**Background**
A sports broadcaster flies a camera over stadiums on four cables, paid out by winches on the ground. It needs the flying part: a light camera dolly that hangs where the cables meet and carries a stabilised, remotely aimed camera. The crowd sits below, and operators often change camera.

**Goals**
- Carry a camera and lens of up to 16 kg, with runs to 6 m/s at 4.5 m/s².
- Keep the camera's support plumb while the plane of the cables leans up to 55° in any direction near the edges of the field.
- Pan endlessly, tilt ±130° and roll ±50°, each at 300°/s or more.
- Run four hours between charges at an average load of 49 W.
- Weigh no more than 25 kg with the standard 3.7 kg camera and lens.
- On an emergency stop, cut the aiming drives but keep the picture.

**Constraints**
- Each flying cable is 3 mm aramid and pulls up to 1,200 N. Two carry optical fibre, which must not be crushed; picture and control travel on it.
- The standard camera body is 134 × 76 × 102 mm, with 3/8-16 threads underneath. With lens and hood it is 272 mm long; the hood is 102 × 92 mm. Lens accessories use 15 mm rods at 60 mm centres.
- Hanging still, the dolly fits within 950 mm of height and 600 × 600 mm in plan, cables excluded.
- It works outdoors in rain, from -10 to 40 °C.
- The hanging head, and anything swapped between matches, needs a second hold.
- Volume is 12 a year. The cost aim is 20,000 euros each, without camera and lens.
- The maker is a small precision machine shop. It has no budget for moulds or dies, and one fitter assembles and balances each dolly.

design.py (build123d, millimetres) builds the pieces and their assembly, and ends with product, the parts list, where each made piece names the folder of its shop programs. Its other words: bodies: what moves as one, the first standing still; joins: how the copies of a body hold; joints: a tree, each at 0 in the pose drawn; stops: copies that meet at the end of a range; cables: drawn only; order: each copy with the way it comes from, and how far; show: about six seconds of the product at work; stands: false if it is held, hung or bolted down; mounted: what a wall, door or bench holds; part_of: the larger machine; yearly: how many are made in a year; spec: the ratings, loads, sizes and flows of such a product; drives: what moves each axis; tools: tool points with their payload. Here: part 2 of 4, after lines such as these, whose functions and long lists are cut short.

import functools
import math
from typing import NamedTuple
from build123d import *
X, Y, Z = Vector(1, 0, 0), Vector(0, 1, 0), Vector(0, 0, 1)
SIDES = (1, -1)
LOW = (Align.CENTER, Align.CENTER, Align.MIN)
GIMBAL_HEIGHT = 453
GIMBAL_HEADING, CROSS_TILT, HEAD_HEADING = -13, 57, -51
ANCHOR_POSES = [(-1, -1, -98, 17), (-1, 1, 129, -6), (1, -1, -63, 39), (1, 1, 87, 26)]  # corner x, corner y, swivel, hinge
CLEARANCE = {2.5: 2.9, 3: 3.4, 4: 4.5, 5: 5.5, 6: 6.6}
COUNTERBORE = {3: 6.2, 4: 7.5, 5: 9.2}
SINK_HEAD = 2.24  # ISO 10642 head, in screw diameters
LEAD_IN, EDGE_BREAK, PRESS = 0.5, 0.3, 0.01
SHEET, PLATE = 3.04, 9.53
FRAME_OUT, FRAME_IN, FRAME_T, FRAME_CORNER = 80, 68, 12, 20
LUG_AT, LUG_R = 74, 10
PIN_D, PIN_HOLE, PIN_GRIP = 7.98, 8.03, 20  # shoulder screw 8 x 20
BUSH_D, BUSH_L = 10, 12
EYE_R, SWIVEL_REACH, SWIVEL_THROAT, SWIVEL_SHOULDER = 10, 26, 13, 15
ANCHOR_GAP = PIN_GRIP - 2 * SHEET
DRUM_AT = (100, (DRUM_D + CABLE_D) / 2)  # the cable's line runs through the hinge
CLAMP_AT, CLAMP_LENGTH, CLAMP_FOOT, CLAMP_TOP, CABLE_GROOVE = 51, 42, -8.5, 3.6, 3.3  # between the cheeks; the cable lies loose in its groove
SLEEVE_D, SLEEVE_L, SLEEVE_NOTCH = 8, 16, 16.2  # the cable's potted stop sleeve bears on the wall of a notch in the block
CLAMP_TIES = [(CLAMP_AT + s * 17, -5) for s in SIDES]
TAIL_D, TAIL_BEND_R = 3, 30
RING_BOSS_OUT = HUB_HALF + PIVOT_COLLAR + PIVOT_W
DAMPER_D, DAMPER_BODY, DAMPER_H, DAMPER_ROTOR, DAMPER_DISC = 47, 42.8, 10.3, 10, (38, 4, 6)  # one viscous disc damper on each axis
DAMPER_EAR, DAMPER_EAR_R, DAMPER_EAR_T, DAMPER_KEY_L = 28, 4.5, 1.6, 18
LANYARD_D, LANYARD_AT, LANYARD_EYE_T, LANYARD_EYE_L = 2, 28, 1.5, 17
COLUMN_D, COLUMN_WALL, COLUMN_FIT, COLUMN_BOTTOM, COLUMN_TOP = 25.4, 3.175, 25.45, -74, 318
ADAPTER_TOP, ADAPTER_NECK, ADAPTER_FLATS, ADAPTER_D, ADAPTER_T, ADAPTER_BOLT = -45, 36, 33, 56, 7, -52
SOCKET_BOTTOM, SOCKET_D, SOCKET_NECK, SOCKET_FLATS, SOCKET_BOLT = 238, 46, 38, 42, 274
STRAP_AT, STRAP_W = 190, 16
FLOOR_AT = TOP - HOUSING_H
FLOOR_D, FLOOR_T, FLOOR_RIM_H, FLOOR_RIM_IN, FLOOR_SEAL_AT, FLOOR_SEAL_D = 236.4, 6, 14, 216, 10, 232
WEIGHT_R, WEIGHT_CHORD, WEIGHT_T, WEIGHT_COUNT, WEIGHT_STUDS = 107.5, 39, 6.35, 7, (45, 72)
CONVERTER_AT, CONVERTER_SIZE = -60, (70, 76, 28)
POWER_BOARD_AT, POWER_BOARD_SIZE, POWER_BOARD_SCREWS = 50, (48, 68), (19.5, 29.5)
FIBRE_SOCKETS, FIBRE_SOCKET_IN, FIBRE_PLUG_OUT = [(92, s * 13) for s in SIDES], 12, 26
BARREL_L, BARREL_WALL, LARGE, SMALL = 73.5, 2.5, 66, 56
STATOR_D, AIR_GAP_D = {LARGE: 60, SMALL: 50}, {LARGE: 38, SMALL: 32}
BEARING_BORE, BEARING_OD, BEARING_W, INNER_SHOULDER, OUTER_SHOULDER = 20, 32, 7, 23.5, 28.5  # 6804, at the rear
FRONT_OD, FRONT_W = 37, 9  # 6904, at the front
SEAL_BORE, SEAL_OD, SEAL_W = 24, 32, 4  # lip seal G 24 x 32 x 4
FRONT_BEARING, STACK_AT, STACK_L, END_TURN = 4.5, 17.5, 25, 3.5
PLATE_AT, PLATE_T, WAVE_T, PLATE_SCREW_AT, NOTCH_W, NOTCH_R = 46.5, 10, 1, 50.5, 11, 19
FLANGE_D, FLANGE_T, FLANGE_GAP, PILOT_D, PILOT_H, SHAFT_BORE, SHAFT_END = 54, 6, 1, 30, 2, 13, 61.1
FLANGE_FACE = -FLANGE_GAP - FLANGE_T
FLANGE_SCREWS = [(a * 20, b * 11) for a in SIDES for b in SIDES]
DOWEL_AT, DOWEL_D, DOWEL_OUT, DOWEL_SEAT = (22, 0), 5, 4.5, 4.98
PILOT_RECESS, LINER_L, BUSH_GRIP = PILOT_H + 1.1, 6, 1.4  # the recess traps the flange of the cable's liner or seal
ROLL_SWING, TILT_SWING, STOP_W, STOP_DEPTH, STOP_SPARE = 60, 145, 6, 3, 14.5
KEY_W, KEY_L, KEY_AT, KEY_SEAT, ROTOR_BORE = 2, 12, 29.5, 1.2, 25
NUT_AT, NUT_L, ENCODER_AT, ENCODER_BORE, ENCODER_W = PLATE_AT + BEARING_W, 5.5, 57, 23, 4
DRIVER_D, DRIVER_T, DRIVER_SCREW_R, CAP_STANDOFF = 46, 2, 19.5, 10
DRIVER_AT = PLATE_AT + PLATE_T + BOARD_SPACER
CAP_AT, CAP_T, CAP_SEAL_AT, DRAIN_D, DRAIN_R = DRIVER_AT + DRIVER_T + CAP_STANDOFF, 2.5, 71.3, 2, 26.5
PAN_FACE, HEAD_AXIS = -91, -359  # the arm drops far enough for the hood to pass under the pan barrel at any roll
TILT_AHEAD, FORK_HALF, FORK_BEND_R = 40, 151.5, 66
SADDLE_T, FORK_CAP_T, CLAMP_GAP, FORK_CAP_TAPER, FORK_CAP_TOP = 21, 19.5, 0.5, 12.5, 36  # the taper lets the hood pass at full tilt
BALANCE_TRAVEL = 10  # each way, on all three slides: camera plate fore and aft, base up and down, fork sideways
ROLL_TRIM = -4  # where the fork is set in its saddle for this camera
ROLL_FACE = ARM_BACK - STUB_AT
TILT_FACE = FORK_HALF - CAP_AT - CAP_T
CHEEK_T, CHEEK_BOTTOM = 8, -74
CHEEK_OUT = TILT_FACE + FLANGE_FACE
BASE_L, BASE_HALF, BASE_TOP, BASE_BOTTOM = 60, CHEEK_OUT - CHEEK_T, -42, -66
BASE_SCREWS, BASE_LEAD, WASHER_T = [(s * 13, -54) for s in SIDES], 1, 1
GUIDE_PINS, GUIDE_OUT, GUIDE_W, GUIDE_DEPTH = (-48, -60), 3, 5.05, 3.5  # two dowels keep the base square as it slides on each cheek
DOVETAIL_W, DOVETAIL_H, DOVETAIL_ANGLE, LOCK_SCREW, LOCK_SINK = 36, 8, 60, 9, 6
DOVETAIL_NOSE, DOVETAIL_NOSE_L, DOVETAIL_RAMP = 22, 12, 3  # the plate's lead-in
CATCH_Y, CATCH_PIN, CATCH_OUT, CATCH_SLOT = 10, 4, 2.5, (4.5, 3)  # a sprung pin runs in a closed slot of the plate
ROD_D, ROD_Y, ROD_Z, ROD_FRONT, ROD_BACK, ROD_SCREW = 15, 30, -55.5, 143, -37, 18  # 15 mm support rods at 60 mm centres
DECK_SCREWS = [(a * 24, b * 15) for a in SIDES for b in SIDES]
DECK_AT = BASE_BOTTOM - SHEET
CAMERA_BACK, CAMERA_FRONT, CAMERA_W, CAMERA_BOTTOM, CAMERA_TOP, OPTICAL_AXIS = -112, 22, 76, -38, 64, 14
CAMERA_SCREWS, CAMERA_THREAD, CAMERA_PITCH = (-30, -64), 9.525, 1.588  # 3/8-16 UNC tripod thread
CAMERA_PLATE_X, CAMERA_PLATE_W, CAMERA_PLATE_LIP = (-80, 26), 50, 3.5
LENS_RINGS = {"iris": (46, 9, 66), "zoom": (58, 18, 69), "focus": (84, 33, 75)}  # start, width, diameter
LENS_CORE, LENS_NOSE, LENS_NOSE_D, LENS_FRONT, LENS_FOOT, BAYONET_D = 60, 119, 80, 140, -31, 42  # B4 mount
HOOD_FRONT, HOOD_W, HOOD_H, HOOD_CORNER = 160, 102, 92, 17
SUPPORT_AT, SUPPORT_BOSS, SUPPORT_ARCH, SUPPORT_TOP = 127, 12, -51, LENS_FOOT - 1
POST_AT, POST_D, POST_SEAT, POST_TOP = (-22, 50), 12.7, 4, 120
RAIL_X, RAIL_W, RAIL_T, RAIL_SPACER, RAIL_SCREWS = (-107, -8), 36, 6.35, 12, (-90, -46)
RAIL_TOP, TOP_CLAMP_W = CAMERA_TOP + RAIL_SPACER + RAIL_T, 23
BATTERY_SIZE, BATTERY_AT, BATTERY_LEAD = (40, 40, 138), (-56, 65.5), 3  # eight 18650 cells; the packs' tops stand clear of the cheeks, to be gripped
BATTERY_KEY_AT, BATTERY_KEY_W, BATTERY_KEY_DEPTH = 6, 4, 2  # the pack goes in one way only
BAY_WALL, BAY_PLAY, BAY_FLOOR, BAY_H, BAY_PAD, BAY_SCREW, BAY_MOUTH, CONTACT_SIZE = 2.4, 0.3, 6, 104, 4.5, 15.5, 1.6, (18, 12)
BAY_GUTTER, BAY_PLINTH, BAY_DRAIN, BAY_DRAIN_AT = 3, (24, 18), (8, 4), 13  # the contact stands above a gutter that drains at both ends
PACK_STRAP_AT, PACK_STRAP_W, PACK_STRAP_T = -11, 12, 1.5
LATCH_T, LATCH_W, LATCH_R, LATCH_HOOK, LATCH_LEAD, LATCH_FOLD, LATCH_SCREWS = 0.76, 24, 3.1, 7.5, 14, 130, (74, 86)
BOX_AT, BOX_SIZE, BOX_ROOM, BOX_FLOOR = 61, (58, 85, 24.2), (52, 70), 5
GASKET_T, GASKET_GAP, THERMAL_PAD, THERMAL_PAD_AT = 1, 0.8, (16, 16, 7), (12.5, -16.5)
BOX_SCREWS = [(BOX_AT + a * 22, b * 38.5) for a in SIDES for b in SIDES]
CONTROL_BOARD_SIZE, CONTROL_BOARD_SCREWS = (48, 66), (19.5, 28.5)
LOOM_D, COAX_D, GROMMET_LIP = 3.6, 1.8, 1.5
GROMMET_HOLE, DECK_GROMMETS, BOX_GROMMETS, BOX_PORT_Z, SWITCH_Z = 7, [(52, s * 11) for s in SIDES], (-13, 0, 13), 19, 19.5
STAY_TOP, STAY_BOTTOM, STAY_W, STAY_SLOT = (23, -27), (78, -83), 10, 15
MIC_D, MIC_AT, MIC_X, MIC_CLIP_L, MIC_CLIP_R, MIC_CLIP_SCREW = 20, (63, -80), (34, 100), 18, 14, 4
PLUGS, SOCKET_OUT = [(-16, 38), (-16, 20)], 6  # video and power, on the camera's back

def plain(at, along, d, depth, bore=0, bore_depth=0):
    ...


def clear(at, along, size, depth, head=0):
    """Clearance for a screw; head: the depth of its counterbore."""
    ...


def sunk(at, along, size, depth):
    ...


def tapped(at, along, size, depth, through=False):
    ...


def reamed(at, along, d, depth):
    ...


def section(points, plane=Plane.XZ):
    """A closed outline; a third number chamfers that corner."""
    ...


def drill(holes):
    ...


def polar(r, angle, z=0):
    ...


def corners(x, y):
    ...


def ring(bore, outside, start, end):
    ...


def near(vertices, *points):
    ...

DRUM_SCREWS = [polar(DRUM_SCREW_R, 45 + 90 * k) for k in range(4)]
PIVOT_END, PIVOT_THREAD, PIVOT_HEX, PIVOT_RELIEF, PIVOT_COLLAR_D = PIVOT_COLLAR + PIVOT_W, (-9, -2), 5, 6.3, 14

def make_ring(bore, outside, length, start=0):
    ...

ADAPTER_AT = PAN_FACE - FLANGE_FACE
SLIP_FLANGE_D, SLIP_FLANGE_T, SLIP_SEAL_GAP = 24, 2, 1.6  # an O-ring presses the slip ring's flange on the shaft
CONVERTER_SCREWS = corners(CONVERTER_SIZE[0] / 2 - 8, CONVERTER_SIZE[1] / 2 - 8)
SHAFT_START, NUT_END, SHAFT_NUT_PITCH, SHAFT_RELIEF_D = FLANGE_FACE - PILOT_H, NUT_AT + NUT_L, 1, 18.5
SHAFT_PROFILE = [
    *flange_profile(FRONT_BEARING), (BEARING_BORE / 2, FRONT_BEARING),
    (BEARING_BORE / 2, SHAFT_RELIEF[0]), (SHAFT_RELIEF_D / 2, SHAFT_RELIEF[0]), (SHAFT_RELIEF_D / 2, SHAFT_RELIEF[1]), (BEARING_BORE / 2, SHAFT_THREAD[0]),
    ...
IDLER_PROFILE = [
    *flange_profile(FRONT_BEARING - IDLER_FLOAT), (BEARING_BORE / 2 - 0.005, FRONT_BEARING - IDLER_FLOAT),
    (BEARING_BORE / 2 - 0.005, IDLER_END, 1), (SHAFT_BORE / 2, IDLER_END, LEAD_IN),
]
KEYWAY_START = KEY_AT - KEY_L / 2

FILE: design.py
SHAFT_HOLES = [*[tapped((*at, FLANGE_FACE), Z, 4, FLANGE_T, through=True) for at in FLANGE_SCREWS], reamed((*DOWEL_AT, FLANGE_FACE), Z, DOWEL_SEAT, FLANGE_T)]


def make_axis_shaft():
    """The keyway runs out at the end, so that the rotor slides on with its key."""
    with BuildPart() as shaft:
        revolve(section(SHAFT_PROFILE), Axis.Z)
        with BuildSketch(Plane((BEARING_BORE / 2 - KEY_SEAT, 0, 0), Z, X)):
            SlotCenterPoint((SHAFT_END, 0), (KEYWAY_START, 0), KEY_W)
        extrude(amount=KEY_W, mode=Mode.SUBTRACT)
        drill(SHAFT_HOLES)
    return shaft.part


def make_idler_shaft():
    """It floats endwise in one bearing, so that the driven side alone locates the cradle."""
    with BuildPart() as shaft:
        revolve(section(IDLER_PROFILE), Axis.Z)
        drill(SHAFT_HOLES)
    return shaft.part


HUB_START, HUB_KEYWAY = FRONT_BEARING + FRONT_W, BEARING_BORE / 2 + 1
ROTOR_HUB_PROFILE = [
    (BEARING_BORE / 2 + 0.015, HUB_START, 0.3), (INNER_SHOULDER / 2, HUB_START), (INNER_SHOULDER / 2, HUB_START + 1.5), (14, HUB_START + 1.5, 0.3), (14, STACK_AT),
    (ROTOR_BORE / 2 - 0.025, STACK_AT), (ROTOR_BORE / 2 - 0.025, PLATE_AT - 2, LEAD_IN), (INNER_SHOULDER / 2, PLATE_AT - 2), (INNER_SHOULDER / 2, PLATE_AT),
    (BEARING_BORE / 2 + 0.015, PLATE_AT, 0.3),
]


def make_rotor_hub():
    """Carries the rotor and spaces the two inner rings."""
    with BuildPart() as hub:
        revolve(section(ROTOR_HUB_PROFILE), Axis.Z)
        Box(HUB_KEYWAY, KEY_W + 0.04, 2 * BARREL_L, align=(Align.MIN, Align.CENTER, Align.CENTER), mode=Mode.SUBTRACT)
    return hub.part


NUT_SLOT = (3.3, 2)
NUT_PROFILE = [
    (BEARING_BORE / 2, NUT_AT), (INNER_SHOULDER / 2, NUT_AT), (INNER_SHOULDER / 2, NUT_AT + 0.5), (13.5, NUT_AT + 0.5, 0.3), (13.5, ENCODER_AT),
    (ENCODER_BORE / 2 - 0.025, ENCODER_AT), (ENCODER_BORE / 2 - 0.025, NUT_END, 0.3), (BEARING_BORE / 2, NUT_END),
]


def make_shaft_nut():
    with BuildPart() as nut:
        revolve(section(NUT_PROFILE), Axis.Z)
        with Locations((0, 0, NUT_END - NUT_SLOT[1])):
            Box(2 * ENCODER_BORE, *NUT_SLOT, align=LOW, mode=Mode.SUBTRACT)
    return nut.part


DRIVER_SCREWS = [polar(DRIVER_SCREW_R, 60 + 120 * k) for k in range(3)]
PLATE_TOP = PLATE_AT + PLATE_T


def plate_profile(d):
    r, lip = d / 2 - BARREL_WALL - 0.05, NUT_AT + WAVE_T
    return [(BEARING_OD / 2 + 0.015, PLATE_AT, LEAD_IN), (r, PLATE_AT, 0.2), (r, PLATE_TOP, 0.3), (OUTER_SHOULDER / 2, PLATE_TOP), (OUTER_SHOULDER / 2, lip), (BEARING_OD / 2 + 0.015, lip)]


def plate_holes(d):
    r = d / 2 - BARREL_WALL
    return [*[tapped(at + Z * PLATE_TOP, -Z, 2.5, 6) for at in DRIVER_SCREWS], *[tapped((0, s * r, PLATE_SCREW_AT), Y * -s, 2.5, 6.2) for s in SIDES]]


def make_bearing_plate(d):
    with BuildPart() as plate:
        revolve(section(plate_profile(d)), Axis.Z)
        with BuildSketch():
            with Locations((NOTCH_R, 0)):
                RectangleRounded(d, NOTCH_W, 3.5, align=(Align.MIN, Align.CENTER))
        extrude(amount=BARREL_L, mode=Mode.SUBTRACT)
        drill(plate_holes(d))
    return plate.part


def make_large_bearing_plate():
    return make_bearing_plate(LARGE)


def make_small_bearing_plate():
    return make_bearing_plate(SMALL)


CAP_TOP, CAP_SKIRT = CAP_AT + CAP_T, CAP_SEAL_AT - 2.3
CAP_HOLES = [sunk(at + Z * CAP_TOP, -Z, 2.5, CAP_T) for at in DRIVER_SCREWS]


def cap_profile(d):
    r, rim = d / 2 - BARREL_WALL - 0.05, BARREL_L + 0.4
    groove = [(r, CAP_SEAL_AT - 0.8), (r - 0.95, CAP_SEAL_AT - 0.8), (r - 0.95, CAP_SEAL_AT + 0.8), (r, CAP_SEAL_AT + 0.8)]
    return [(0, CAP_AT), (r - 2.1, CAP_AT), (r - 2.1, CAP_SKIRT), (r, CAP_SKIRT, LEAD_IN), *groove, (r, rim), (d / 2, rim, 0.3), (d / 2, CAP_TOP, 1.5), (0, CAP_TOP)]


LARGE_CAP_HOLES = [*CAP_HOLES, plain((-DRAIN_R, 0, CAP_TOP), -Z, DRAIN_D, CAP_T)]


def make_end_cap(d, holes):
    with BuildPart() as cap:
        revolve(section(cap_profile(d)), Axis.Z)
        drill(holes)
    return cap.part


def make_large_end_cap():
    """Its drain is the lowest point of the pan barrel and of the roll barrel."""
    return make_end_cap(LARGE, LARGE_CAP_HOLES)


def make_small_end_cap():
    return make_end_cap(SMALL, CAP_HOLES)


def make_driver_board():
    """The slot lets the looms pass from the shaft to the link's tube."""
    with BuildPart() as board:
        with BuildSketch():
            Circle(DRIVER_D / 2)
            with Locations((DRIVER_D / 2, 0)):
                SlotCenterToCenter(DRIVER_D, NOTCH_W, mode=Mode.SUBTRACT)
            with Locations(*DRIVER_SCREWS):
                Circle(1.35, mode=Mode.SUBTRACT)
        extrude(amount=DRIVER_T)
    return board.part


# ---- Cradle
CHEEK_FLANGE_HOLES = [clear((b, a, CHEEK_T), -Z, 4, CHEEK_T, head=4) for a, b in FLANGE_SCREWS]
CHEEK_HOLES = [
    *CHEEK_FLANGE_HOLES, plain((0, 0, 0), Z, SHAFT_BORE, CHEEK_T), reamed((0, -DOWEL_AT[0], 0), Z, DOWEL_D + 0.03, CHEEK_T),
    *[tapped((s * STAY_TOP[0], STAY_TOP[1], 0), Z, 4, CHEEK_T, through=True) for s in SIDES],
]
GUIDE_END = GUIDE_PINS[0] + BALANCE_TRAVEL
GUIDE_MOUTH = [(-2 * GUIDE_W, CHEEK_BOTTOM - GUIDE_W), (2 * GUIDE_W, CHEEK_BOTTOM - GUIDE_W), (0, CHEEK_BOTTOM + GUIDE_W)]


def make_cradle_cheek():
    """The base slides up and down it, to bring the mass centre level with the tilt axis."""
    with BuildPart() as cheek:
        with BuildSketch() as outline:
            Circle(BASE_L / 2)
            Rectangle(BASE_L, -CHEEK_BOTTOM, align=(Align.CENTER, Align.MAX))
            fillet(outline.vertices().group_by(Axis.Y)[0], 5)
            with Locations(*BASE_SCREWS):
                SlotCenterToCenter(2 * BALANCE_TRAVEL, CLEARANCE[5], rotation=90, mode=Mode.SUBTRACT)
        extrude(amount=CHEEK_T)
        with BuildSketch(Plane.XY.offset(CHEEK_T)):
            SlotCenterPoint((0, CHEEK_BOTTOM), (0, GUIDE_END), GUIDE_W)
            Polygon(*GUIDE_MOUTH, align=None)
        extrude(amount=-GUIDE_DEPTH, mode=Mode.SUBTRACT)
        Cylinder(PILOT_D / 2 + 0.025, PILOT_RECESS, align=LOW, mode=Mode.SUBTRACT)
        drill(CHEEK_HOLES)
    return cheek.part


BASE_H, DOVETAIL_FLOOR = BASE_TOP - BASE_BOTTOM, BASE_TOP - DOVETAIL_H
DOVETAIL_RUN = 1 / math.tan(math.radians(DOVETAIL_ANGLE))
BASE_ROD_SCREWS = [tapped((x, y, BASE_TOP), -Z, 5, BASE_TOP - ROD_Z - ROD_D / 2 + 0.6, through=True) for x, y in corners(ROD_SCREW, ROD_Y)]
BASE_END_HOLES = [tapped((x, s * BASE_HALF, z), Y * -s, 5, 13) for s in SIDES for x, z in BASE_SCREWS]
BASE_GUIDE_HOLES = [reamed((0, s * BASE_HALF, z), Y * -s, DOWEL_SEAT, 10 - GUIDE_OUT) for s in SIDES for z in GUIDE_PINS]
BASE_HOLES = [
    *[reamed((BASE_L / 2, s * ROD_Y, ROD_Z), -X, ROD_D + 0.03, BASE_L) for s in SIDES], *BASE_ROD_SCREWS, *BASE_END_HOLES, *BASE_GUIDE_HOLES,
    tapped((0, CATCH_Y, BASE_BOTTOM), Z, 6, DOVETAIL_FLOOR - BASE_BOTTOM, through=True),
    *[tapped((*at, BASE_BOTTOM), Z, 4, 8) for at in DECK_SCREWS],
    clear((*POST_AT, BASE_BOTTOM), Z, 5, BASE_H - POST_SEAT, head=5.5),
]


def make_cradle_base():
    with BuildPart() as base:
        with Locations((0, 0, BASE_BOTTOM)):
            Box(BASE_L, 2 * BASE_HALF, BASE_H, align=LOW)
        chamfer(base.edges().group_by(Axis.Z)[-1].filter_by(Axis.X), BASE_LEAD)
        foot, mouth = DOVETAIL_W / 2, DOVETAIL_W / 2 - DOVETAIL_H * DOVETAIL_RUN
        extrude(section([(-foot, DOVETAIL_FLOOR), (foot, DOVETAIL_FLOOR), (mouth, BASE_TOP), (-mouth, BASE_TOP)], Plane.YZ), BASE_L, both=True, mode=Mode.SUBTRACT)
        for width, depth in ((CLEARANCE[5], BASE_H), (COUNTERBORE[5], LOCK_SINK)):
            with BuildSketch(Plane.XY.offset(BASE_BOTTOM)):
                SlotCenterToCenter(2 * (LOCK_SCREW + BALANCE_TRAVEL), width)
            extrude(amount=depth, mode=Mode.SUBTRACT)
        with Locations((*POST_AT, BASE_TOP - POST_SEAT)):
            Cylinder(POST_D / 2 + 0.05, POST_SEAT, align=LOW, mode=Mode.SUBTRACT)
        drill(BASE_HOLES)
    return base.part


CAMERA_PLATE_T, DOVETAIL_PLAY, CAMERA_SCREW_SINK = CAMERA_BOTTOM - DOVETAIL_FLOOR, 0.2, 5
CAMERA_PLATE_HOLES = [
    *[tapped((s * LOCK_SCREW, 0, DOVETAIL_FLOOR), Z, 5, CAMERA_PLATE_T, through=True) for s in SIDES],
    *[plain((x, 0, DOVETAIL_FLOOR), Z, 10, CAMERA_PLATE_T, 16, CAMERA_SCREW_SINK) for x in CAMERA_SCREWS],
]


DOVETAIL_LEADS = [
    [(CAMERA_PLATE_X[0], s * DOVETAIL_NOSE / 2), (CAMERA_PLATE_X[0] + DOVETAIL_NOSE_L, s * DOVETAIL_W / 2), (CAMERA_PLATE_X[0], s * DOVETAIL_W / 2)] for s in SIDES
]


def make_camera_plate():
    """Slides in the base's dovetail to balance the tilt axis; its ramp pushes the catch down on the way in."""
    foot, neck, land = DOVETAIL_W / 2 - DOVETAIL_PLAY, CAMERA_BOTTOM - CAMERA_PLATE_LIP, 1
    half = [
        (foot - land * DOVETAIL_RUN, DOVETAIL_FLOOR), (foot - land * DOVETAIL_RUN, DOVETAIL_FLOOR + land), (foot - (neck - DOVETAIL_FLOOR) * DOVETAIL_RUN, neck),
        (CAMERA_PLATE_W / 2, neck), (CAMERA_PLATE_W / 2, CAMERA_BOTTOM),
    ]
    with BuildPart() as plate:
        extrude(section(half + [(-y, z) for y, z in half[::-1]], Plane.YZ.offset(CAMERA_PLATE_X[0])), CAMERA_PLATE_X[1] - CAMERA_PLATE_X[0], dir=X)
        for lead in DOVETAIL_LEADS:
            extrude(section(lead, Plane.XY.offset(DOVETAIL_FLOOR)), neck - DOVETAIL_FLOOR, dir=Z, mode=Mode.SUBTRACT)
        ramp = [(0, 0), (DOVETAIL_RAMP, 0), (0, DOVETAIL_RAMP)]
        extrude(section(ramp, Plane((CAMERA_PLATE_X[0], 0, DOVETAIL_FLOOR), X, -Y)), DOVETAIL_W, both=True, mode=Mode.SUBTRACT)
        with BuildSketch(Plane((0, CATCH_Y, DOVETAIL_FLOOR))):
            SlotCenterToCenter(2 * BALANCE_TRAVEL, CATCH_SLOT[0])
        extrude(amount=CATCH_SLOT[1], mode=Mode.SUBTRACT)
        drill(CAMERA_PLATE_HOLES)
    return plate.part


BAY_ROOM = [size + 2 * BAY_PLAY for size in BATTERY_SIZE[:2]]
BAY_SIZE = [size + 2 * BAY_WALL for size in BAY_ROOM]
DECK_BOX_HOLES = [sunk((*at, SHEET), -Z, 3, SHEET) for at in BOX_SCREWS]
DECK_BAY_HOLES = [tapped((BATTERY_AT[0] + x, s * BATTERY_AT[1] + y, SHEET), -Z, 3, SHEET, through=True) for s in SIDES for x, y in corners(BAY_SCREW, BAY_SCREW)]
DECK_HOLES = DECK_BOX_HOLES + DECK_BAY_HOLES


def make_deck():
    """Carries the battery bays behind the base, and closes the controller box ahead of it."""
    rear, front = BATTERY_AT[0] - BAY_SIZE[0] / 2, BOX_AT + BOX_SIZE[0] / 2
    with BuildPart() as deck:
        with BuildSketch() as outline:
            with Locations(((rear + front) / 2, 0)):
                Rectangle(front - rear, BOX_SIZE[1])
            with Locations((BATTERY_AT[0], 0)):
                Rectangle(BAY_SIZE[0], 2 * BATTERY_AT[1] + BAY_SIZE[1])
            fillet(outline.vertices(), 5)
            SlotCenterToCenter(2 * (LOCK_SCREW + BALANCE_TRAVEL), 11, mode=Mode.SUBTRACT)
            SlotCenterPoint((0, CATCH_Y / 2), (0, CATCH_Y), 14, mode=Mode.SUBTRACT)
            with Locations(*DECK_SCREWS):
                Circle(CLEARANCE[4] / 2, mode=Mode.SUBTRACT)
            with Locations(*DECK_GROMMETS, *[(BATTERY_AT[0], s * BATTERY_AT[1]) for s in SIDES]):
                Circle(GROMMET_HOLE / 2, mode=Mode.SUBTRACT)
        extrude(amount=SHEET)
        drill(DECK_HOLES)
    return deck.part


LATCH_AT = BAY_SIZE[1] / 2 + BAY_PAD
BAY_FLOOR_HOLES = [clear((*at, BAY_GUTTER), -Z, 3, BAY_GUTTER) for at in corners(BAY_SCREW, BAY_SCREW)]
BAY_LATCH_HOLES = [plain((0, LATCH_AT, z), -Y, 2.3, BAY_WALL + BAY_PAD) for z in LATCH_SCREWS]


def make_battery_bay():
    with BuildPart() as bay:
        with BuildSketch():
            RectangleRounded(*BAY_SIZE, 5)
        extrude(amount=BAY_H)
        Box(LATCH_W + 4, LATCH_AT, LATCH_SCREWS[1] + 7, align=(Align.CENTER, Align.MIN, Align.MIN))
        with BuildSketch(Plane.XY.offset(BAY_GUTTER)):
            RectangleRounded(*BAY_ROOM, 5 - BAY_WALL)
        extrude(amount=BAY_H, mode=Mode.SUBTRACT)
        chamfer(bay.faces().sort_by(Axis.Z)[-1].inner_wires()[0].edges(), BAY_MOUTH)
        with Locations((0, BAY_DRAIN_AT, BAY_GUTTER)):
            Box(BAY_SIZE[0], *BAY_DRAIN, align=LOW, mode=Mode.SUBTRACT)
        Box(*BAY_PLINTH, BAY_FLOOR, align=LOW)
        with Locations((BATTERY_KEY_AT, -BAY_ROOM[1] / 2, 0)):
            Box(BATTERY_KEY_W - 2 * BAY_PLAY, 2 * BATTERY_KEY_DEPTH, BAY_H - 4, align=LOW)
        Box(CONTACT_SIZE[0] + 0.3, CONTACT_SIZE[1] + 0.3, BAY_FLOOR, align=LOW, mode=Mode.SUBTRACT)
        drill(BAY_FLOOR_HOLES + BAY_LATCH_HOLES)
    return bay.part


LATCH_FOOT, LATCH_SLOT = LATCH_SCREWS[0] - 6, (5.2, 3.2)
LATCH_KNEE = BAY_FLOOR + BATTERY_SIZE[2] - LATCH_R


def make_battery_latch():
    """The slots set the hook down on the pack's top; its sloping tip is the lead-in and the thumb tab."""
    mid = LATCH_R + LATCH_T / 2
    with BuildPart() as latch:
        with BuildLine(Plane.YZ) as path:
            leg = Line((LATCH_AT + LATCH_T / 2, LATCH_FOOT), (LATCH_AT + LATCH_T / 2, LATCH_KNEE))
            knee = JernArc(leg @ 1, leg % 1, mid, 90)
            hook = Line((LATCH_AT - LATCH_R, LATCH_KNEE + mid), (LATCH_AT - LATCH_R - LATCH_HOOK, LATCH_KNEE + mid))
            nose = CenterArc((LATCH_AT - LATCH_R - LATCH_HOOK, LATCH_KNEE + 2 * mid), mid, -90, -LATCH_FOLD)
            Line(nose @ 1, nose @ 1 + (nose % 1) * LATCH_LEAD)
        with BuildSketch(Plane.XY.offset(LATCH_FOOT)):
            with Locations((0, LATCH_AT + LATCH_T / 2)):
                Rectangle(LATCH_W, LATCH_T)
        sweep(path=path.wire())
        with BuildSketch(Plane.XZ.offset(-LATCH_AT)):
            with Locations(*[(0, z) for z in LATCH_SCREWS]):
                SlotOverall(*LATCH_SLOT, rotation=90)
        extrude(amount=-LATCH_T, mode=Mode.SUBTRACT)
    return latch.part


BOX_BOTTOM = DECK_AT - GASKET_GAP - BOX_SIZE[2]
BOX_SIDE, BOX_END = (BOX_SIZE[1] - BOX_ROOM[1]) / 2, (BOX_SIZE[0] - BOX_ROOM[0]) / 2
BOX_BOARD_HOLES = [tapped((*at, BOX_FLOOR), -Z, 2.5, BOX_FLOOR, through=True) for at in corners(*CONTROL_BOARD_SCREWS)]
BOX_PORTS = [plain((-BOX_SIZE[0] / 2, y, BOX_PORT_Z), X, GROMMET_HOLE, BOX_END) for y in BOX_GROMMETS]
BOX_SWITCH = plain((BOX_SIZE[0] / 2, 0, SWITCH_Z), -X, 6.1, BOX_END)
BOX_CLIP_HOLES = [tapped((s * MIC_CLIP_SCREW, BOX_SIZE[1] / 2, MIC_AT[1] - BOX_BOTTOM), -Y, 3, BOX_SIDE, through=True) for s in SIDES]
BOX_HOLES = [
    *[tapped((x - BOX_AT, y, BOX_SIZE[2]), -Z, 3, 7) for x, y in BOX_SCREWS], *BOX_BOARD_HOLES, *BOX_PORTS, BOX_SWITCH, *BOX_CLIP_HOLES,
    tapped((STAY_BOTTOM[0] - BOX_AT, -BOX_SIZE[1] / 2, STAY_BOTTOM[1] - BOX_BOTTOM), Y, 4, BOX_SIDE, through=True),
]


def make_controller_box():
    with BuildPart() as box:
        with BuildSketch():
            RectangleRounded(*BOX_SIZE[:2], 5)
        extrude(amount=BOX_SIZE[2])
        with BuildSketch(Plane.XY.offset(BOX_FLOOR)):
            RectangleRounded(*BOX_ROOM, 5)
        extrude(amount=BOX_SIZE[2], mode=Mode.SUBTRACT)
        drill(BOX_HOLES)
    return box.part


def make_box_gasket():
    with BuildPart() as gasket:
        with BuildSketch():
            RectangleRounded(*BOX_SIZE[:2], 5)
            RectangleRounded(*BOX_ROOM, 5, mode=Mode.SUBTRACT)
            with Locations(*[(x - BOX_AT, y) for x, y in BOX_SCREWS]):
                Circle(CLEARANCE[3] / 2, mode=Mode.SUBTRACT)
        extrude(amount=GASKET_T)
    return gasket.part


def make_stay():
    """Its slot follows the base's height."""
    top, bottom = Vector(STAY_TOP), Vector(STAY_BOTTOM)
    end = bottom + (bottom - top).normalized() * STAY_SLOT / 2
    with BuildPart() as stay:
        with BuildSketch():
            SlotCenterPoint((top + end) / 2, end, STAY_W)
            SlotCenterPoint(bottom, end, CLEARANCE[4], mode=Mode.SUBTRACT)
            with Locations(top):
                Circle(CLEARANCE[4] / 2, mode=Mode.SUBTRACT)
        extrude(amount=SHEET)
    return stay.part


MIC_FOOT = MIC_AT[0] - BOX_SIZE[1] / 2
MIC_CLIP_HOLES = [
    *[clear((MIC_CLIP_R, 0, s * MIC_CLIP_SCREW), -X, 3, MIC_CLIP_R + MIC_FOOT, head=2 * MIC_CLIP_R) for s in SIDES],
    tapped((0, -MIC_CLIP_R, 0), Y, 3, MIC_CLIP_R - MIC_D / 2 + 0.2, through=True),
]


def make_microphone_clip():
    with BuildPart() as clip:
        with BuildSketch() as outline:
            Circle(MIC_CLIP_R)
            Rectangle(MIC_FOOT, 14, align=(Align.MAX, Align.CENTER))
            fillet(near(outline.vertices(), (-MIC_CLIP_R, 7), (-MIC_CLIP_R, -7)), 5)
            Circle(MIC_D / 2 + 0.05, mode=Mode.SUBTRACT)
        extrude(amount=MIC_CLIP_L / 2, both=True)
        drill(MIC_CLIP_HOLES)
    return clip.part


SUPPORT_SET_HOLES = [tapped((s * (ROD_Y + SUPPORT_BOSS), ROD_Z, PLATE / 2), X * -s, 4, SUPPORT_BOSS - ROD_D / 2 + 0.4, through=True) for s in SIDES]
SUPPORT_HOLES = [
    *[reamed((s * ROD_Y, ROD_Z, PLATE), -Z, ROD_D + 0.03, PLATE) for s in SIDES], *SUPPORT_SET_HOLES,
    clear((0, SUPPORT_ARCH, PLATE / 2), Y, 5, SUPPORT_TOP - SUPPORT_ARCH),
]


def make_lens_support():
    top = ROD_Z + SUPPORT_BOSS
    with BuildPart() as support:
        with BuildSketch() as outline:
            Polygon((-ROD_Y, SUPPORT_ARCH), (ROD_Y, SUPPORT_ARCH), (ROD_Y, top), (14, top), (8, SUPPORT_TOP), (-8, SUPPORT_TOP), (-14, top), (-ROD_Y, top), align=None)
            with Locations(*[(s * ROD_Y, ROD_Z) for s in SIDES]):
                Circle(SUPPORT_BOSS)
            fillet(near(outline.vertices(), *[(s * x, z) for s in SIDES for x, z in ((14, top), (ROD_Y - SUPPORT_BOSS, SUPPORT_ARCH))]), 4)
        extrude(amount=PLATE)
        drill(SUPPORT_HOLES)
    return support.part


POST_L = POST_TOP - BASE_TOP + POST_SEAT
POST_HOLES = [tapped((0, 0, 0), Z, 5, 13)]


def make_post():
    with BuildPart() as post:
        Cylinder(POST_D / 2, POST_L, align=LOW)
        drill(POST_HOLES)
    return post.part


RAIL_CAMERA_HOLES = [sunk((x, 0, RAIL_T), -Z, 5, RAIL_T) for x in RAIL_SCREWS]
RAIL_HOLES = [*RAIL_CAMERA_HOLES, tapped((POST_AT[0], 0, RAIL_T), -Z, 5, RAIL_T, through=True)]


def make_top_rail():
    with BuildPart() as rail:
        with BuildSketch():
            with Locations((sum(RAIL_X) / 2, 0)):
                RectangleRounded(RAIL_X[1] - RAIL_X[0], RAIL_W, 6)
            with Locations((sum(RAIL_SCREWS) / 2, 0)):
                RectangleRounded(22, 18, 5, mode=Mode.SUBTRACT)
        extrude(amount=RAIL_T)
        drill(RAIL_HOLES)
    return rail.part


TOP_CLAMP_HOLES = [
    plain((0, POST_AT[1], PLATE), -Z, POST_D + 0.1, PLATE),
    tapped((0, POST_AT[1] + TOP_CLAMP_W / 2, PLATE / 2), -Y, 4, (TOP_CLAMP_W - POST_D) / 2 + 0.4, through=True),
]


def make_top_clamp():
    """It swings on the post, with the thumb screw in its slot, as the camera is slid to balance."""
    with BuildPart() as clamp:
        with BuildSketch():
            SlotCenterPoint((0, POST_AT[1] / 2), (0, 0), TOP_CLAMP_W)
            SlotOverall(10, 7, rotation=90, mode=Mode.SUBTRACT)
        extrude(amount=PLATE)
        drill(TOP_CLAMP_HOLES)
    return clamp.part


# ---- Bought: screws and nuts
def hex_socket(top, across, depth):
    with BuildSketch(Plane.XY.offset(top)) as socket:
        RegularPolygon(across / 2, 6, major_radius=False)
    extrude(socket.sketch, -depth, mode=Mode.SUBTRACT)


def shank(d, length):
    return [(0, -length), (d / 2, -length, 0.1 * d)]


@functools.cache
def make_cap_screw(d, length):
    head, key = {2.5: (4.5, 2), 3: (5.5, 2.5), 4: (7, 3), 5: (8.5, 4)}[d]
    with BuildPart() as screw:
        revolve(section([*shank(d, length), (d / 2, 0), (head / 2, 0), (head / 2, d, 0.1 * d), (0, d)]), Axis.Z)
        hex_socket(d, key, 0.55 * d)
    return screw.part


@functools.cache
def make_button_screw(d, length):
    r, high = 0.95 * d, 0.55 * d
    with BuildPart() as screw:
        revolve(section([*shank(d, length), (d / 2, 0), (r, 0), (r, 0.15 * high), (0.8 * r, 0.6 * high), (0.42 * r, high), (0, high)]), Axis.Z)
        hex_socket(high, {3: 2, 4: 2.5}[d], 0.35 * d)
    return screw.part


@functools.cache
def make_sunk_screw(d, length):
    r = SINK_HEAD * d / 2
    with BuildPart() as screw:
        revolve(section([*shank(d, length), (d / 2, d / 2 - r), (r, 0), (0, 0)]), Axis.Z)
        hex_socket(0, {2.5: 1.5, 3: 2, 4: 2.5, 5: 3, 6: 4}[d], 0.44 * d)
    return screw.part


@functools.cache
def make_set_screw(d, length):
    with BuildPart() as screw:
        revolve(section([*shank(d, length), (d / 2, 0), (0, 0)]), Axis.Z)
        hex_socket(0, d / 2, 0.45 * d)
    return screw.part


def make_tapping_screw():
    with BuildPart() as screw:
        revolve(section([*shank(2.9, 6.5), (1.45, 0), (2.8, 0), (2.8, 2.2, 0.8), (0, 2.2)]), Axis.Z)
    return screw.part


def make_shoulder_screw():
    with BuildPart() as screw:
        revolve(section([*shank(6, PIN_GRIP + 11), (3, -PIN_GRIP), (PIN_D / 2, -PIN_GRIP), (PIN_D / 2, 0), (6.5, 0), (6.5, 2.5, 0.6), (0, 2.5)]), Axis.Z)
        hex_socket(2.5, 4, 3.3)
    return screw.part


def make_camera_screw():
    with BuildPart() as screw:
        revolve(section([*shank(CAMERA_THREAD, 15), (CAMERA_THREAD / 2, 0), (7.5, 0), (7.5, 4, 0.6), (0, 4)]), Axis.Z)
        hex_socket(4, 5, 3)
    return screw.part


def make_thumb_screw():
    with BuildPart() as screw:
        revolve(section([*shank(5, 16), (2.5, 0), (5, 0), (5, 7.5), (10, 7.5, 0.5), (10, 11.5, 0.5), (0, 11.5)]), Axis.Z)
    return screw.part


@functools.cache
def make_lock_nut(d):
    flats, high, collar = {5: (8, 4.7, 6.2), 6: (10, 5.2, 7)}[d]
    with BuildPart() as nut:
        with BuildSketch():
            RegularPolygon(flats / 2, 6, major_radius=False)
        extrude(amount=high)
        Cylinder(0.47 * flats, collar, align=LOW)
        Cylinder(d / 2, collar, align=LOW, mode=Mode.SUBTRACT)
    return nut.part


@functools.cache
def make_standoff(d, length):
    """Hexagon on z = 0, its stud below and its tapped hole above."""
    with BuildPart() as standoff:
        with BuildSketch():
            RegularPolygon({2.5: 4.5, 4: 7}[d] / 2, 6, major_radius=False)
        extrude(amount=length)
        revolve(section([*shank(d, stud_length(d)), (d / 2, 0), (0, 0)]), Axis.Z)
        with Locations((0, 0, length)):
            Hole(d / 2, stud_length(d) - 0.5)
    return standoff.part


def stud_length(d):
    return {2.5: 5, 4: 7}[d]


def make_dowel(length):
    with BuildPart() as dowel:
        revolve(section([(0, 0), (DOWEL_D / 2, 0, LEAD_IN), (DOWEL_D / 2, length, LEAD_IN), (0, length)]), Axis.Z)
    return dowel.part


def make_key():
    with BuildPart() as key:
        with BuildSketch(Plane((BEARING_BORE / 2 - KEY_SEAT, 0, KEY_AT), Z, X)):
            SlotOverall(KEY_L, KEY_W)
        extrude(amount=KEY_W)
    return key.part


# ---- Bought: bearings, seals and fittings
def make_bearing_ring(bore, outside, width, inner):
    parting = bore + 0.315 * (outside - bore)
    profile = ring(bore, parting, 0, width) if inner else ring(parting + 0.5, outside, 0, width)
    with BuildPart() as race:
        revolve(section([(r, z, 0.3) if 2 * r in (bore, outside) else (r, z) for r, z in profile]), Axis.Z)
    return race.part


def make_o_ring(bore, cord):
    with BuildPart() as seal:
        Torus((bore + cord) / 2, cord / 2)
    return seal.part


def make_cable_bush(bore, outside, flange):
    with BuildPart() as bush:
        revolve(section([(bore / 2, 0, 0.4), (8, 0), (8, flange), (outside / 2, flange), (outside / 2, LINER_L, 0.3), (bore / 2, LINER_L, 0.6)]), Axis.Z)
    return bush.part


def make_shaft_seal():
    """Its lip faces the weather."""
    lip, case = SEAL_BORE / 2 - 0.1, SEAL_OD / 2 + 0.05
    with BuildPart() as seal:
        revolve(section([(lip, 0.5), (lip + 1.2, 0.5), (lip + 2, SEAL_W - 1), (case - 1, SEAL_W - 1), (case - 1, 0), (case, 0), (case, SEAL_W), (lip + 1, SEAL_W), (lip, 1.5)]), Axis.Z)
    return seal.part

def damper_rotor_section(gap):
    hub, rim, low, high = DAMPER_ROTOR / 2 + gap, DAMPER_DISC[0] / 2 + gap, DAMPER_DISC[1] - gap, DAMPER_DISC[2] + gap
    return section([(0, 0), (hub, 0), (hub, low), (rim, low), (rim, high), (hub, high), (hub, DAMPER_H), (0, DAMPER_H)])


def make_damper_case():
    with BuildPart() as case:
        with BuildSketch():
            Circle(DAMPER_D / 2)
            SlotCenterToCenter(2 * DAMPER_EAR, 2 * DAMPER_EAR_R)
            with GridLocations(2 * DAMPER_EAR, 0, 2, 1):
                Circle(CLEARANCE[4] / 2, mode=Mode.SUBTRACT)
        extrude(amount=DAMPER_EAR_T)
        revolve(section([(0, 0), (DAMPER_BODY / 2, 0), (DAMPER_BODY / 2, DAMPER_H, 1.5), (0, DAMPER_H)]), Axis.Z)
        revolve(damper_rotor_section(0.05), Axis.Z, mode=Mode.SUBTRACT)
    return case.part


def make_damper_rotor():
    with BuildPart() as rotor:
        revolve(damper_rotor_section(0), Axis.Z)
        hex_socket(DAMPER_H, PIVOT_HEX + 0.06, DAMPER_H)
    return rotor.part


def make_damper_key():
    """It joins the damper's rotor to the pivot pin's socket."""
    with BuildPart() as key:
        with BuildSketch():
            RegularPolygon(PIVOT_HEX / 2, 6, major_radius=False)
        extrude(amount=DAMPER_KEY_L)
    return key.part


def make_lanyard_eye():
    with BuildPart() as eye:
        with BuildSketch():
            Circle(4.5)
            Rectangle(LANYARD_EYE_L / 2, 4, align=(Align.MIN, Align.CENTER))
            Circle(2.15, mode=Mode.SUBTRACT)
        extrude(amount=LANYARD_EYE_T)
        with BuildSketch(Plane((LANYARD_EYE_L, 0, LANYARD_D + 0.3), Y, X)):
            Circle(LANYARD_D + 0.2)
        extrude(amount=-LANYARD_EYE_L + 6)
    return eye.part


def make_safety_catch():
    """An index plunger, drawn with its pin out; pulling the knob frees the camera plate"""
    tip, body = DOVETAIL_FLOOR - BASE_BOTTOM + CATCH_OUT, DOVETAIL_FLOOR - BASE_BOTTOM - 1
    with BuildPart() as catch:
        revolve(section([
            (0, -24), (6, -24, 1), (6, -18, 1), (3, -16), (3, -5), (5, -5), (5, 0), (3, 0), (3, body, 0.6), (CATCH_PIN / 2, body), (CATCH_PIN / 2, tip, 0.5), (0, tip),
        ]), Axis.Z)
    return catch.part


def make_thermal_pad():
    with BuildPart() as pad:
        Box(*THERMAL_PAD, align=LOW)
    return pad.part


def make_stop_pad():
    with BuildPart() as pad:
        Cylinder(STOP_W / 2 - 0.02, STOP_DEPTH, align=LOW)
    return pad.part


def make_fibre_socket():
    with BuildPart() as socket:
        revolve(section([(0, -FIBRE_SOCKET_IN), (4, -FIBRE_SOCKET_IN), (4, -8), (6, -8), (6, 0), (5, 0), (5, 12), (0, 12)]), Axis.Z)
        with BuildSketch():
            RegularPolygon(7.5, 6, major_radius=False)
        extrude(amount=3)
    return socket.part


def make_fibre_plug():
    with BuildPart() as plug:
        revolve(section([(5, 4), (7, 4, 0.5), (7, 18), (3, FIBRE_PLUG_OUT), (0, FIBRE_PLUG_OUT), (0, 12), (5, 12)]), Axis.Z)
    return plug.part


def make_grommet():
    bore, neck, lip, top = LOOM_D / 2, GROMMET_HOLE / 2, GROMMET_HOLE / 2 + 0.7, SHEET + GROMMET_LIP
    with BuildPart() as grommet:
        revolve(section([(bore, -GROMMET_LIP), (lip, -GROMMET_LIP, 0.5), (lip, 0), (neck, 0), (neck, SHEET), (lip, SHEET), (lip, top, 0.5), (bore, top)]), Axis.Z)
    return grommet.part


TAIL_SPOTS = [polar((COLUMN_D + TAIL_D) / 2 + 0.3, angle) for angle in (61, 75)]


def make_strap():
    with BuildPart() as strap:
        with BuildSketch():
            Circle(COLUMN_D / 2 + 1.5)
            SlotCenterPoint((TAIL_SPOTS[0] + TAIL_SPOTS[1]) / 2, TAIL_SPOTS[0], TAIL_D + 4)
            SlotCenterPoint((TAIL_SPOTS[0] + TAIL_SPOTS[1]) / 2, TAIL_SPOTS[0], TAIL_D + 1.2, mode=Mode.SUBTRACT)
            Circle(COLUMN_D / 2, mode=Mode.SUBTRACT)
        extrude(amount=STRAP_W)
    return strap.part


def make_pack_strap():
    """It goes round the deck and over the pack, and holds it if the latch is knocked open."""
    half = [(BAY_SIZE[0] / 2, -SHEET), (BAY_SIZE[0] / 2, BAY_H), (BATTERY_SIZE[0] / 2, BAY_FLOOR + BATTERY_SIZE[2])]
    with BuildPart() as strap:
        with BuildSketch(Plane.XZ.offset(-PACK_STRAP_AT)):
            inside = Polygon(*half, *[(-x, z) for x, z in half[::-1]], align=None, mode=Mode.PRIVATE)
            offset(inside, PACK_STRAP_T, mode=Mode.ADD)
            add(inside, mode=Mode.SUBTRACT)
        extrude(amount=PACK_STRAP_W / 2, both=True)
    return strap.part


# ---- Bought: drives and electrics
def make_stator(d):
    bore, outside, end = AIR_GAP_D[d] / 2 + 0.5, STATOR_D[d] / 2, STACK_AT + STACK_L
    with BuildPart() as stator:
        revolve(section([
            (bore, STACK_AT), (bore + 1, STACK_AT), (bore + 1, STACK_AT - END_TURN, 1), (outside - 1.5, STACK_AT - END_TURN, 1), (outside - 1.5, STACK_AT), (outside, STACK_AT),
            (outside, end), (outside - 1.5, end), (outside - 1.5, end + END_TURN, 1), (bore + 1, end + END_TURN, 1), (bore + 1, end), (bore, end),
        ]), Axis.Z)
    return stator.part


def make_rotor(d):
    return make_ring(ROTOR_BORE, AIR_GAP_D[d], STACK_L, STACK_AT)


SLIP_D, SLIP_JOINT, SLIP_LEADS = 12.5, 31, DRIVER_AT + DRIVER_T
HEAD_SOCKET_D, HEAD_SOCKET_END, HEAD_PLUG = 10, 18, (10.5, 23)  # heights over the pan flange; the head unplugs from the column here


def make_slip_ring_body():
    r, flange = SLIP_FLANGE_D / 2, SHAFT_START - SLIP_FLANGE_T
    with BuildPart() as body:
        revolve(section([(0, flange), (r, flange), (r, SHAFT_START), (SLIP_D / 2, SHAFT_START), (SLIP_D / 2, SLIP_JOINT, LEAD_IN), (0, SLIP_JOINT)]), Axis.Z)
        with BuildSketch(Plane.XY.offset(flange)):
            Circle(HEAD_SOCKET_D / 2)
        extrude(amount=FLANGE_FACE - HEAD_SOCKET_END - flange)
    return body.part


def make_head_plug():
    start, end = HEAD_PLUG
    with BuildPart() as plug:
        revolve(section([(HEAD_SOCKET_D / 2, start), (7, start, 0.5), (7, end, 1), (0, end), (0, HEAD_SOCKET_END), (HEAD_SOCKET_D / 2, HEAD_SOCKET_END)]), Axis.Z)
    return plug.part


def make_slip_ring_rotor():
    """Its flat-sided head is turned by the slot of the pan driver board."""
    half = NOTCH_W / 2 - 0.1
    with BuildPart() as rotor:
        with Locations((0, 0, SLIP_JOINT + 0.1)):
            Cylinder(4, DRIVER_AT - SLIP_JOINT, align=LOW)
        with BuildSketch(Plane.XY.offset(DRIVER_AT - 1)):
            Circle(half)
            Rectangle(SLIP_D, 2 * half, align=(Align.MIN, Align.CENTER))
            Circle(SLIP_D / 2, mode=Mode.INTERSECT)
        extrude(amount=DRIVER_T + 1)
    return rotor.part


CONVERTER_PORTS, CONVERTER_PORT_Z, CONVERTER_PORT_L = (-26, -9, 9, 26), 19, 8


def make_converter():
    length, width, height = CONVERTER_SIZE
    with BuildPart() as converter:
        with BuildSketch():
            RectangleRounded(length, width, 3)
        extrude(amount=height)
        with Locations((0, 0, height)), GridLocations(0, 8, 1, 8):
            Box(length - 10, 4, 4, mode=Mode.SUBTRACT)
        with BuildSketch(Plane.YZ.offset(length / 2)):
            with Locations(*[(y, CONVERTER_PORT_Z) for y in CONVERTER_PORTS]):
                Circle(4.5)
        extrude(amount=CONVERTER_PORT_L)
        with Locations(*CONVERTER_SCREWS):
            Cylinder(1.5, 6, align=LOW, mode=Mode.SUBTRACT)
    return converter.part


def make_toggle_switch():
    with BuildPart() as switch:
        revolve(section([(0, -3), (3, -3), (3, 5), (1.35, 5), (1.65, 14.7, 1), (0, 14.7)]), Axis.Z)
        with Locations((0, 0, -13)):
            Box(13, 8, 10, align=LOW)
        with Locations((0, 0, -18)):
            Box(10, 0.8, 5, align=LOW)
    return switch.part


def make_switch_nut():
    with BuildPart() as nut:
        with BuildSketch():
            RegularPolygon(4, 6, major_radius=False)
            Circle(3, mode=Mode.SUBTRACT)
        extrude(amount=2)
    return nut.part


def make_battery():
    with BuildPart() as pack:
        with BuildSketch():
            RectangleRounded(*BATTERY_SIZE[:2], 4)
        extrude(amount=BATTERY_SIZE[2])
        chamfer(pack.edges().group_by(Axis.Z)[0], BATTERY_LEAD)
        with Locations(*[(s * BATTERY_SIZE[0] / 2, 0, BATTERY_SIZE[2] - 16) for s in SIDES]):
            Box(2, 26, 20, mode=Mode.SUBTRACT)
        with Locations((BATTERY_KEY_AT, -BATTERY_SIZE[1] / 2, 0)):
            Box(BATTERY_KEY_W, 2 * BATTERY_KEY_DEPTH, BAY_H, align=LOW, mode=Mode.SUBTRACT)
        with GridLocations(3, 0, 5, 1):
            Box(0.8, 6, 6, align=LOW, mode=Mode.SUBTRACT)
    return pack.part


def make_battery_contact():
    with BuildPart() as contact:
        with Locations((0, 0, GROMMET_LIP)):
            Box(*CONTACT_SIZE, BAY_FLOOR - GROMMET_LIP, align=LOW)
        with Locations((0, 0, BAY_FLOOR)), GridLocations(3, 0, 5, 1):
            Box(0.8, 5, 5, align=LOW)
    return contact.part


def make_microphone():
    r, length = MIC_D / 2, MIC_X[1] - MIC_X[0]
    with BuildPart() as microphone:
        revolve(section([(0, 0), (r, 0, 3), (r, length, 1), (r - 3, length), (r - 3, length - 2), (0, length - 2)]), Axis.Z)
    return microphone.part


# ---- Bought: camera and lens; the lens's parts are built along z, from the tilt axis forward
def make_camera():
    face, middle, height = CAMERA_FRONT - 4, (CAMERA_TOP + CAMERA_BOTTOM) / 2, CAMERA_TOP - CAMERA_BOTTOM
    with BuildPart() as camera:
        with BuildSketch(Plane.YZ.offset(CAMERA_BACK)):
            with Locations((0, middle)):
                RectangleRounded(CAMERA_W, height, 6)
        extrude(amount=face - CAMERA_BACK)
        chamfer(camera.edges().group_by(Axis.X)[0] + camera.edges().group_by(Axis.X)[-1], 2)
        with BuildSketch(Plane.YZ.offset(face)):
            with Locations((0, OPTICAL_AXIS)):
                Circle(32)
            with Locations((-24, CAMERA_BOTTOM + 11)):
                Circle(5)
        extrude(amount=CAMERA_FRONT - face)
        with BuildSketch(Plane.YZ.offset(CAMERA_FRONT)):
            with Locations((0, OPTICAL_AXIS)):
                Circle(BAYONET_D / 2)
        extrude(amount=-8, mode=Mode.SUBTRACT)
        with BuildSketch(Plane.YZ.offset(CAMERA_BACK)):
            with Locations(*PLUGS, *[(16, z) for z in (38, 20, 2)]):
                Circle(4.5)
        extrude(amount=-SOCKET_OUT)
        with Locations((CAMERA_BACK, 0, -20)), GridLocations(0, 8, 1, 7):
            Box(3, 4, 18, mode=Mode.SUBTRACT)
        with Locations(*[(-72, s * CAMERA_W / 2, 44) for s in SIDES]), GridLocations(7, 0, 6, 1):
            Box(3.5, 3, 20, mode=Mode.SUBTRACT)
        for x in CAMERA_SCREWS:
            drill([plain((x, 0, CAMERA_BOTTOM), Z, CAMERA_THREAD, 10)])
        for x in RAIL_SCREWS:
            drill([plain((x, 0, CAMERA_TOP), -Z, 5, 9)])
    return camera.part


def make_elbow_plug():
    with BuildPart() as plug:
        Cylinder(6, 13, align=LOW)
        with Locations((0, 0, 9)):
            Cylinder(3.5, 15, rotation=(0, 90, 0), align=LOW)
        Cylinder(4.5, SOCKET_OUT, align=LOW, mode=Mode.SUBTRACT)
    return plug.part


def make_lens_barrel():
    core, glass = LENS_CORE / 2, 34
    outside = [(0, CAMERA_FRONT - 6), (BAYONET_D / 2, CAMERA_FRONT - 6, LEAD_IN), (BAYONET_D / 2, CAMERA_FRONT), (28, CAMERA_FRONT), (28, 30), (32, 30, 1)]
    for start, width, d in LENS_RINGS.values():
        outside += [(32, start - 0.1), (core, start - 0.1), (core, start + width + 0.1), (32, start + width + 0.1)]
    outside += [(32, LENS_NOSE), (LENS_NOSE_D / 2, LENS_NOSE, 1), (LENS_NOSE_D / 2, LENS_FRONT), (glass, LENS_FRONT), (glass, LENS_FRONT - 4), (0, LENS_FRONT - 4)]
    with BuildPart() as barrel:
        revolve(section(outside), Axis.Z)
        with Locations((0, LENS_FOOT - OPTICAL_AXIS, SUPPORT_AT)):
            Box(16, 10, 10, align=(Align.CENTER, Align.MIN, Align.CENTER))
        drill([plain((0, LENS_FOOT - OPTICAL_AXIS, SUPPORT_AT), Y, 5, 7)])
    return barrel.part


def make_front_glass():
    with BuildPart() as glass:
        with BuildSketch(Plane.XZ):
            with BuildLine():
                Polyline((0, LENS_FRONT + 6), (0, LENS_FRONT - 4), (34, LENS_FRONT - 4), (34, LENS_FRONT - 2))
                TangentArc((0, LENS_FRONT + 6), (34, LENS_FRONT - 2), tangent=X)
            make_face()
        revolve(axis=Axis.Z)
    return glass.part


def make_lens_ring(name):
    start, width, d = LENS_RINGS[name]
    with BuildPart() as grip:
        with BuildSketch(Plane.XY.offset(start)):
            Circle(d / 2)
            with PolarLocations(d / 2, 24):
                Rectangle(1.6, 3, mode=Mode.SUBTRACT)
            Circle(LENS_CORE / 2 + 0.1, mode=Mode.SUBTRACT)
        extrude(amount=width)
    return grip.part


def make_lens_hood():
    back = SUPPORT_AT + 6
    with BuildPart() as hood:
        for mode, rows in (
            (Mode.ADD, [(back, 88, 86, 32), (back + 12, HOOD_W - 5, HOOD_H - 3, 20), (HOOD_FRONT, HOOD_W, HOOD_H, HOOD_CORNER)]),
            (Mode.SUBTRACT, [(LENS_FRONT + 4, 80, 76, 26), (HOOD_FRONT, HOOD_W - 7, HOOD_H - 7, HOOD_CORNER - 3.5)]),
        ):
            for z, width, height, corner in rows:
                with BuildSketch(Plane.XY.offset(z)):
                    RectangleRounded(width, height, corner)
            loft(ruled=True, mode=mode)
        Cylinder(LENS_NOSE_D / 2, LENS_FRONT, align=LOW, mode=Mode.SUBTRACT)
        Cylinder(35, HOOD_FRONT, align=LOW, mode=Mode.SUBTRACT)
    return hood.part


SERVO_SECTIONS = [(40, -50, -2, 30, 56), (52, -54, -2, 44, 76), (84, -56, -3, 50, 82), (110, -55, -6, 46, 72), (124, -52, -8, 34, 52)]  # z, x, y, width, height


def make_lens_servo():
    """The grip on the lens's right, with the zoom, focus and iris motors."""
    with BuildPart() as servo:
        for z, x, y, width, height in SERVO_SECTIONS:
            with BuildSketch(Plane.XY.offset(z)):
                with Locations((x, y)):
                    RectangleRounded(width, height, 0.42 * width)
        loft()
        for x, y, r, start, end in ((-46, 30, 13, 72, 126), (-52, -10, 17, 100, 130)):
            revolve(section([(0, start), (r, start, 3), (r, end, 4), (0, end)], Plane((x, y, 0), X, -Y)), Axis((x, y, 0), Z))
        with Locations((-58, 36, 66)):
            Box(14, 12, 30)
        Cylinder(LENS_NOSE_D / 2 + 0.5, LENS_FRONT, align=LOW, mode=Mode.SUBTRACT)
        with Locations((-38, 0, LENS_RINGS["focus"][0] - 4)):
            Box(16, 24, 6)
        Cylinder(32, LENS_FRONT, align=LOW, mode=Mode.SUBTRACT)
    return servo.part


# ---- Where each copy stands
def frame(at, z, x=None):
    return Location(Plane(origin=at, x_dir=x, z_dir=z))


def seated(place, holes, lift=0):
    """A screw in each hole; lift: the thickness that it passes first."""
    return [place * frame(h.at + h.along * (h.bore_depth - lift), -h.along) for h in holes]


def each(places, *offsets):
    return [place * offset for place in places for offset in offsets]


def spots(points, z=0):
    return [Pos(Vector(point) + Z * z) for point in points]


FLIP = Rot(180, 0, 0)
GIMBAL = Pos(0, 0, GIMBAL_HEIGHT) * Rot(0, 0, GIMBAL_HEADING)
CROSS = GIMBAL * Rot(0, CROSS_TILT, 0)
SWIVELS = [CROSS * Pos(a * LUG_AT, b * LUG_AT) * Rot(0, 0, swivel) for a, b, swivel, hinge in ANCHOR_POSES]
ANCHORS = [place * Pos(SWIVEL_REACH, 0) * Rot(0, -pose[3], 0) for place, pose in zip(SWIVELS, ANCHOR_POSES)]
ANCHOR_SIDES = [frame(Y * PIN_GRIP / 2, -Y, X), frame(-Y * ANCHOR_GAP / 2, -Y, X)]
PIVOTS = [*each([CROSS], *[frame(Y * s * FRAME_OUT, Y * s, X) for s in SIDES]), *each([GIMBAL], *[frame(X * s * RING_BOSS_OUT, X * s, Y) for s in SIDES])]
RETAINERS, DAMPED = PIVOTS[::3], PIVOTS[1:3]
DAMPERS = each(DAMPED, Pos(0, 0, SHEET))
ADAPTER, SOCKET, FLOOR = (GIMBAL * Pos(0, 0, z) for z in (ADAPTER_AT, SOCKET_BOTTOM, FLOOR_AT))
HEAD = Pos(0, 0, GIMBAL_HEIGHT) * Rot(0, 0, HEAD_HEADING)
CRADLE = HEAD * Pos(TILT_AHEAD, ROLL_TRIM, HEAD_AXIS)
PAN, ROLL = HEAD * frame(Z * PAN_FACE, -Z, -X), HEAD * frame((-ROLL_FACE, 0, HEAD_AXIS), -X, Z)
TILT, IDLER = (CRADLE * frame(Y * s * TILT_FACE, Y * s, -X) for s in SIDES)
BARRELS, BARREL_SIZES = [PAN, ROLL, TILT, IDLER], [LARGE, LARGE, SMALL, SMALL]
SHAFTS = [GIMBAL * frame(Z * PAN_FACE, -Z, X), ROLL, *[CRADLE * frame(Y * s * TILT_FACE, Y * s, -Z) for s in SIDES]]
DOWELS = each(SHAFTS, Pos(*DOWEL_AT, FLANGE_FACE - DOWEL_OUT))
SADDLE = ROLL * frame(Z * FLANGE_FACE, -Z, X)
FORK_CAP = ROLL * Pos(0, 0, FLANGE_FACE - SADDLE_T - FORK_CAP_T)
CHEEKS = [CRADLE * frame(Y * s * CHEEK_OUT, Y * -s, X * s) for s in SIDES]
DECK, BOX = CRADLE * Pos(0, 0, DECK_AT), CRADLE * Pos(BOX_AT, 0, BOX_BOTTOM)
BAYS = [CRADLE * Pos(BATTERY_AT[0], s * BATTERY_AT[1], BASE_BOTTOM) * Rot(0, 0, 90 - s * 90) for s in SIDES]
SWITCH = BOX * frame(BOX_SWITCH.at, X, Y)
LENS = CRADLE * frame(Z * OPTICAL_AXIS, X, Y)
SUPPORT = CRADLE * frame(X * (SUPPORT_AT - PLATE / 2), X, Y)
MIC_CLIP = CRADLE * frame((BOX_AT, *MIC_AT), X, Y)
RAIL, TOP_CLAMP = CRADLE * Pos(0, 0, RAIL_TOP - RAIL_T), CRADLE * Pos(POST_AT[0], 0, RAIL_TOP)
BOARD_SEATS = [*each([FLOOR * Pos(POWER_BOARD_AT, 0)], *spots(corners(*POWER_BOARD_SCREWS), FLOOR_T)), *each([BOX], *spots(corners(*CONTROL_BOARD_SCREWS), BOX_FLOOR))]
WEIGHTS = [FLOOR * Rot(0, 0, turn) * Pos(0, 0, FLOOR_T + k * WEIGHT_T) for k in range(WEIGHT_COUNT) for turn in (0, 180)]
FRONT_BEARINGS, REAR_BEARINGS = each(BARRELS, Pos(0, 0, FRONT_BEARING)), each(BARRELS[:3], Pos(0, 0, PLATE_AT))
CABLE_BUSHES = each(SHAFTS[1:], Pos(0, 0, SHAFT_START) * FLIP)
BASE_ENDS = [place * Pos(*at) * FLIP for place in CHEEKS for at in BASE_SCREWS]
LANYARD_EYES = [CROSS * frame((LANYARD_AT, FRAME_OUT, 0), Y, -Z), ADAPTER * frame((0, ADAPTER_D / 2, ADAPTER_T / 2), Y, Z)]
HINGE_PINS = [*each(SWIVELS, frame(-Z * PIN_GRIP / 2, -Z)), *each(ANCHORS, frame(Y * PIN_GRIP / 2, Y))]
ANCHOR_SCREW_SPOTS = [Vector(DRUM_AT) + at for at in DRUM_SCREWS] + [Vector(at) for at in CLAMP_TIES]

AT = {
    "Cross frame": [CROSS], "Swivel arm": SWIVELS, "Hinge pin": HINGE_PINS, "Hinge nut": each(HINGE_PINS, Pos(0, 0, -PIN_GRIP) * FLIP),
    "Hinge bush": each(HINGE_PINS, Pos(0, 0, -(PIN_GRIP + BUSH_L) / 2)),
    "Anchor cheek": each(ANCHORS, *ANCHOR_SIDES), "Anchor drum": each(ANCHORS, frame((DRUM_AT[0], ANCHOR_GAP / 2, DRUM_AT[1]), -Y, X)),
    "Clamp block": ANCHORS, "Stop sleeve": each(ANCHORS, frame(X * (CLAMP_AT + SLEEVE_NOTCH / 2), -X)), "Clamp cap": each(ANCHORS, Pos(0, 0, SLEEVE_D / 2)),
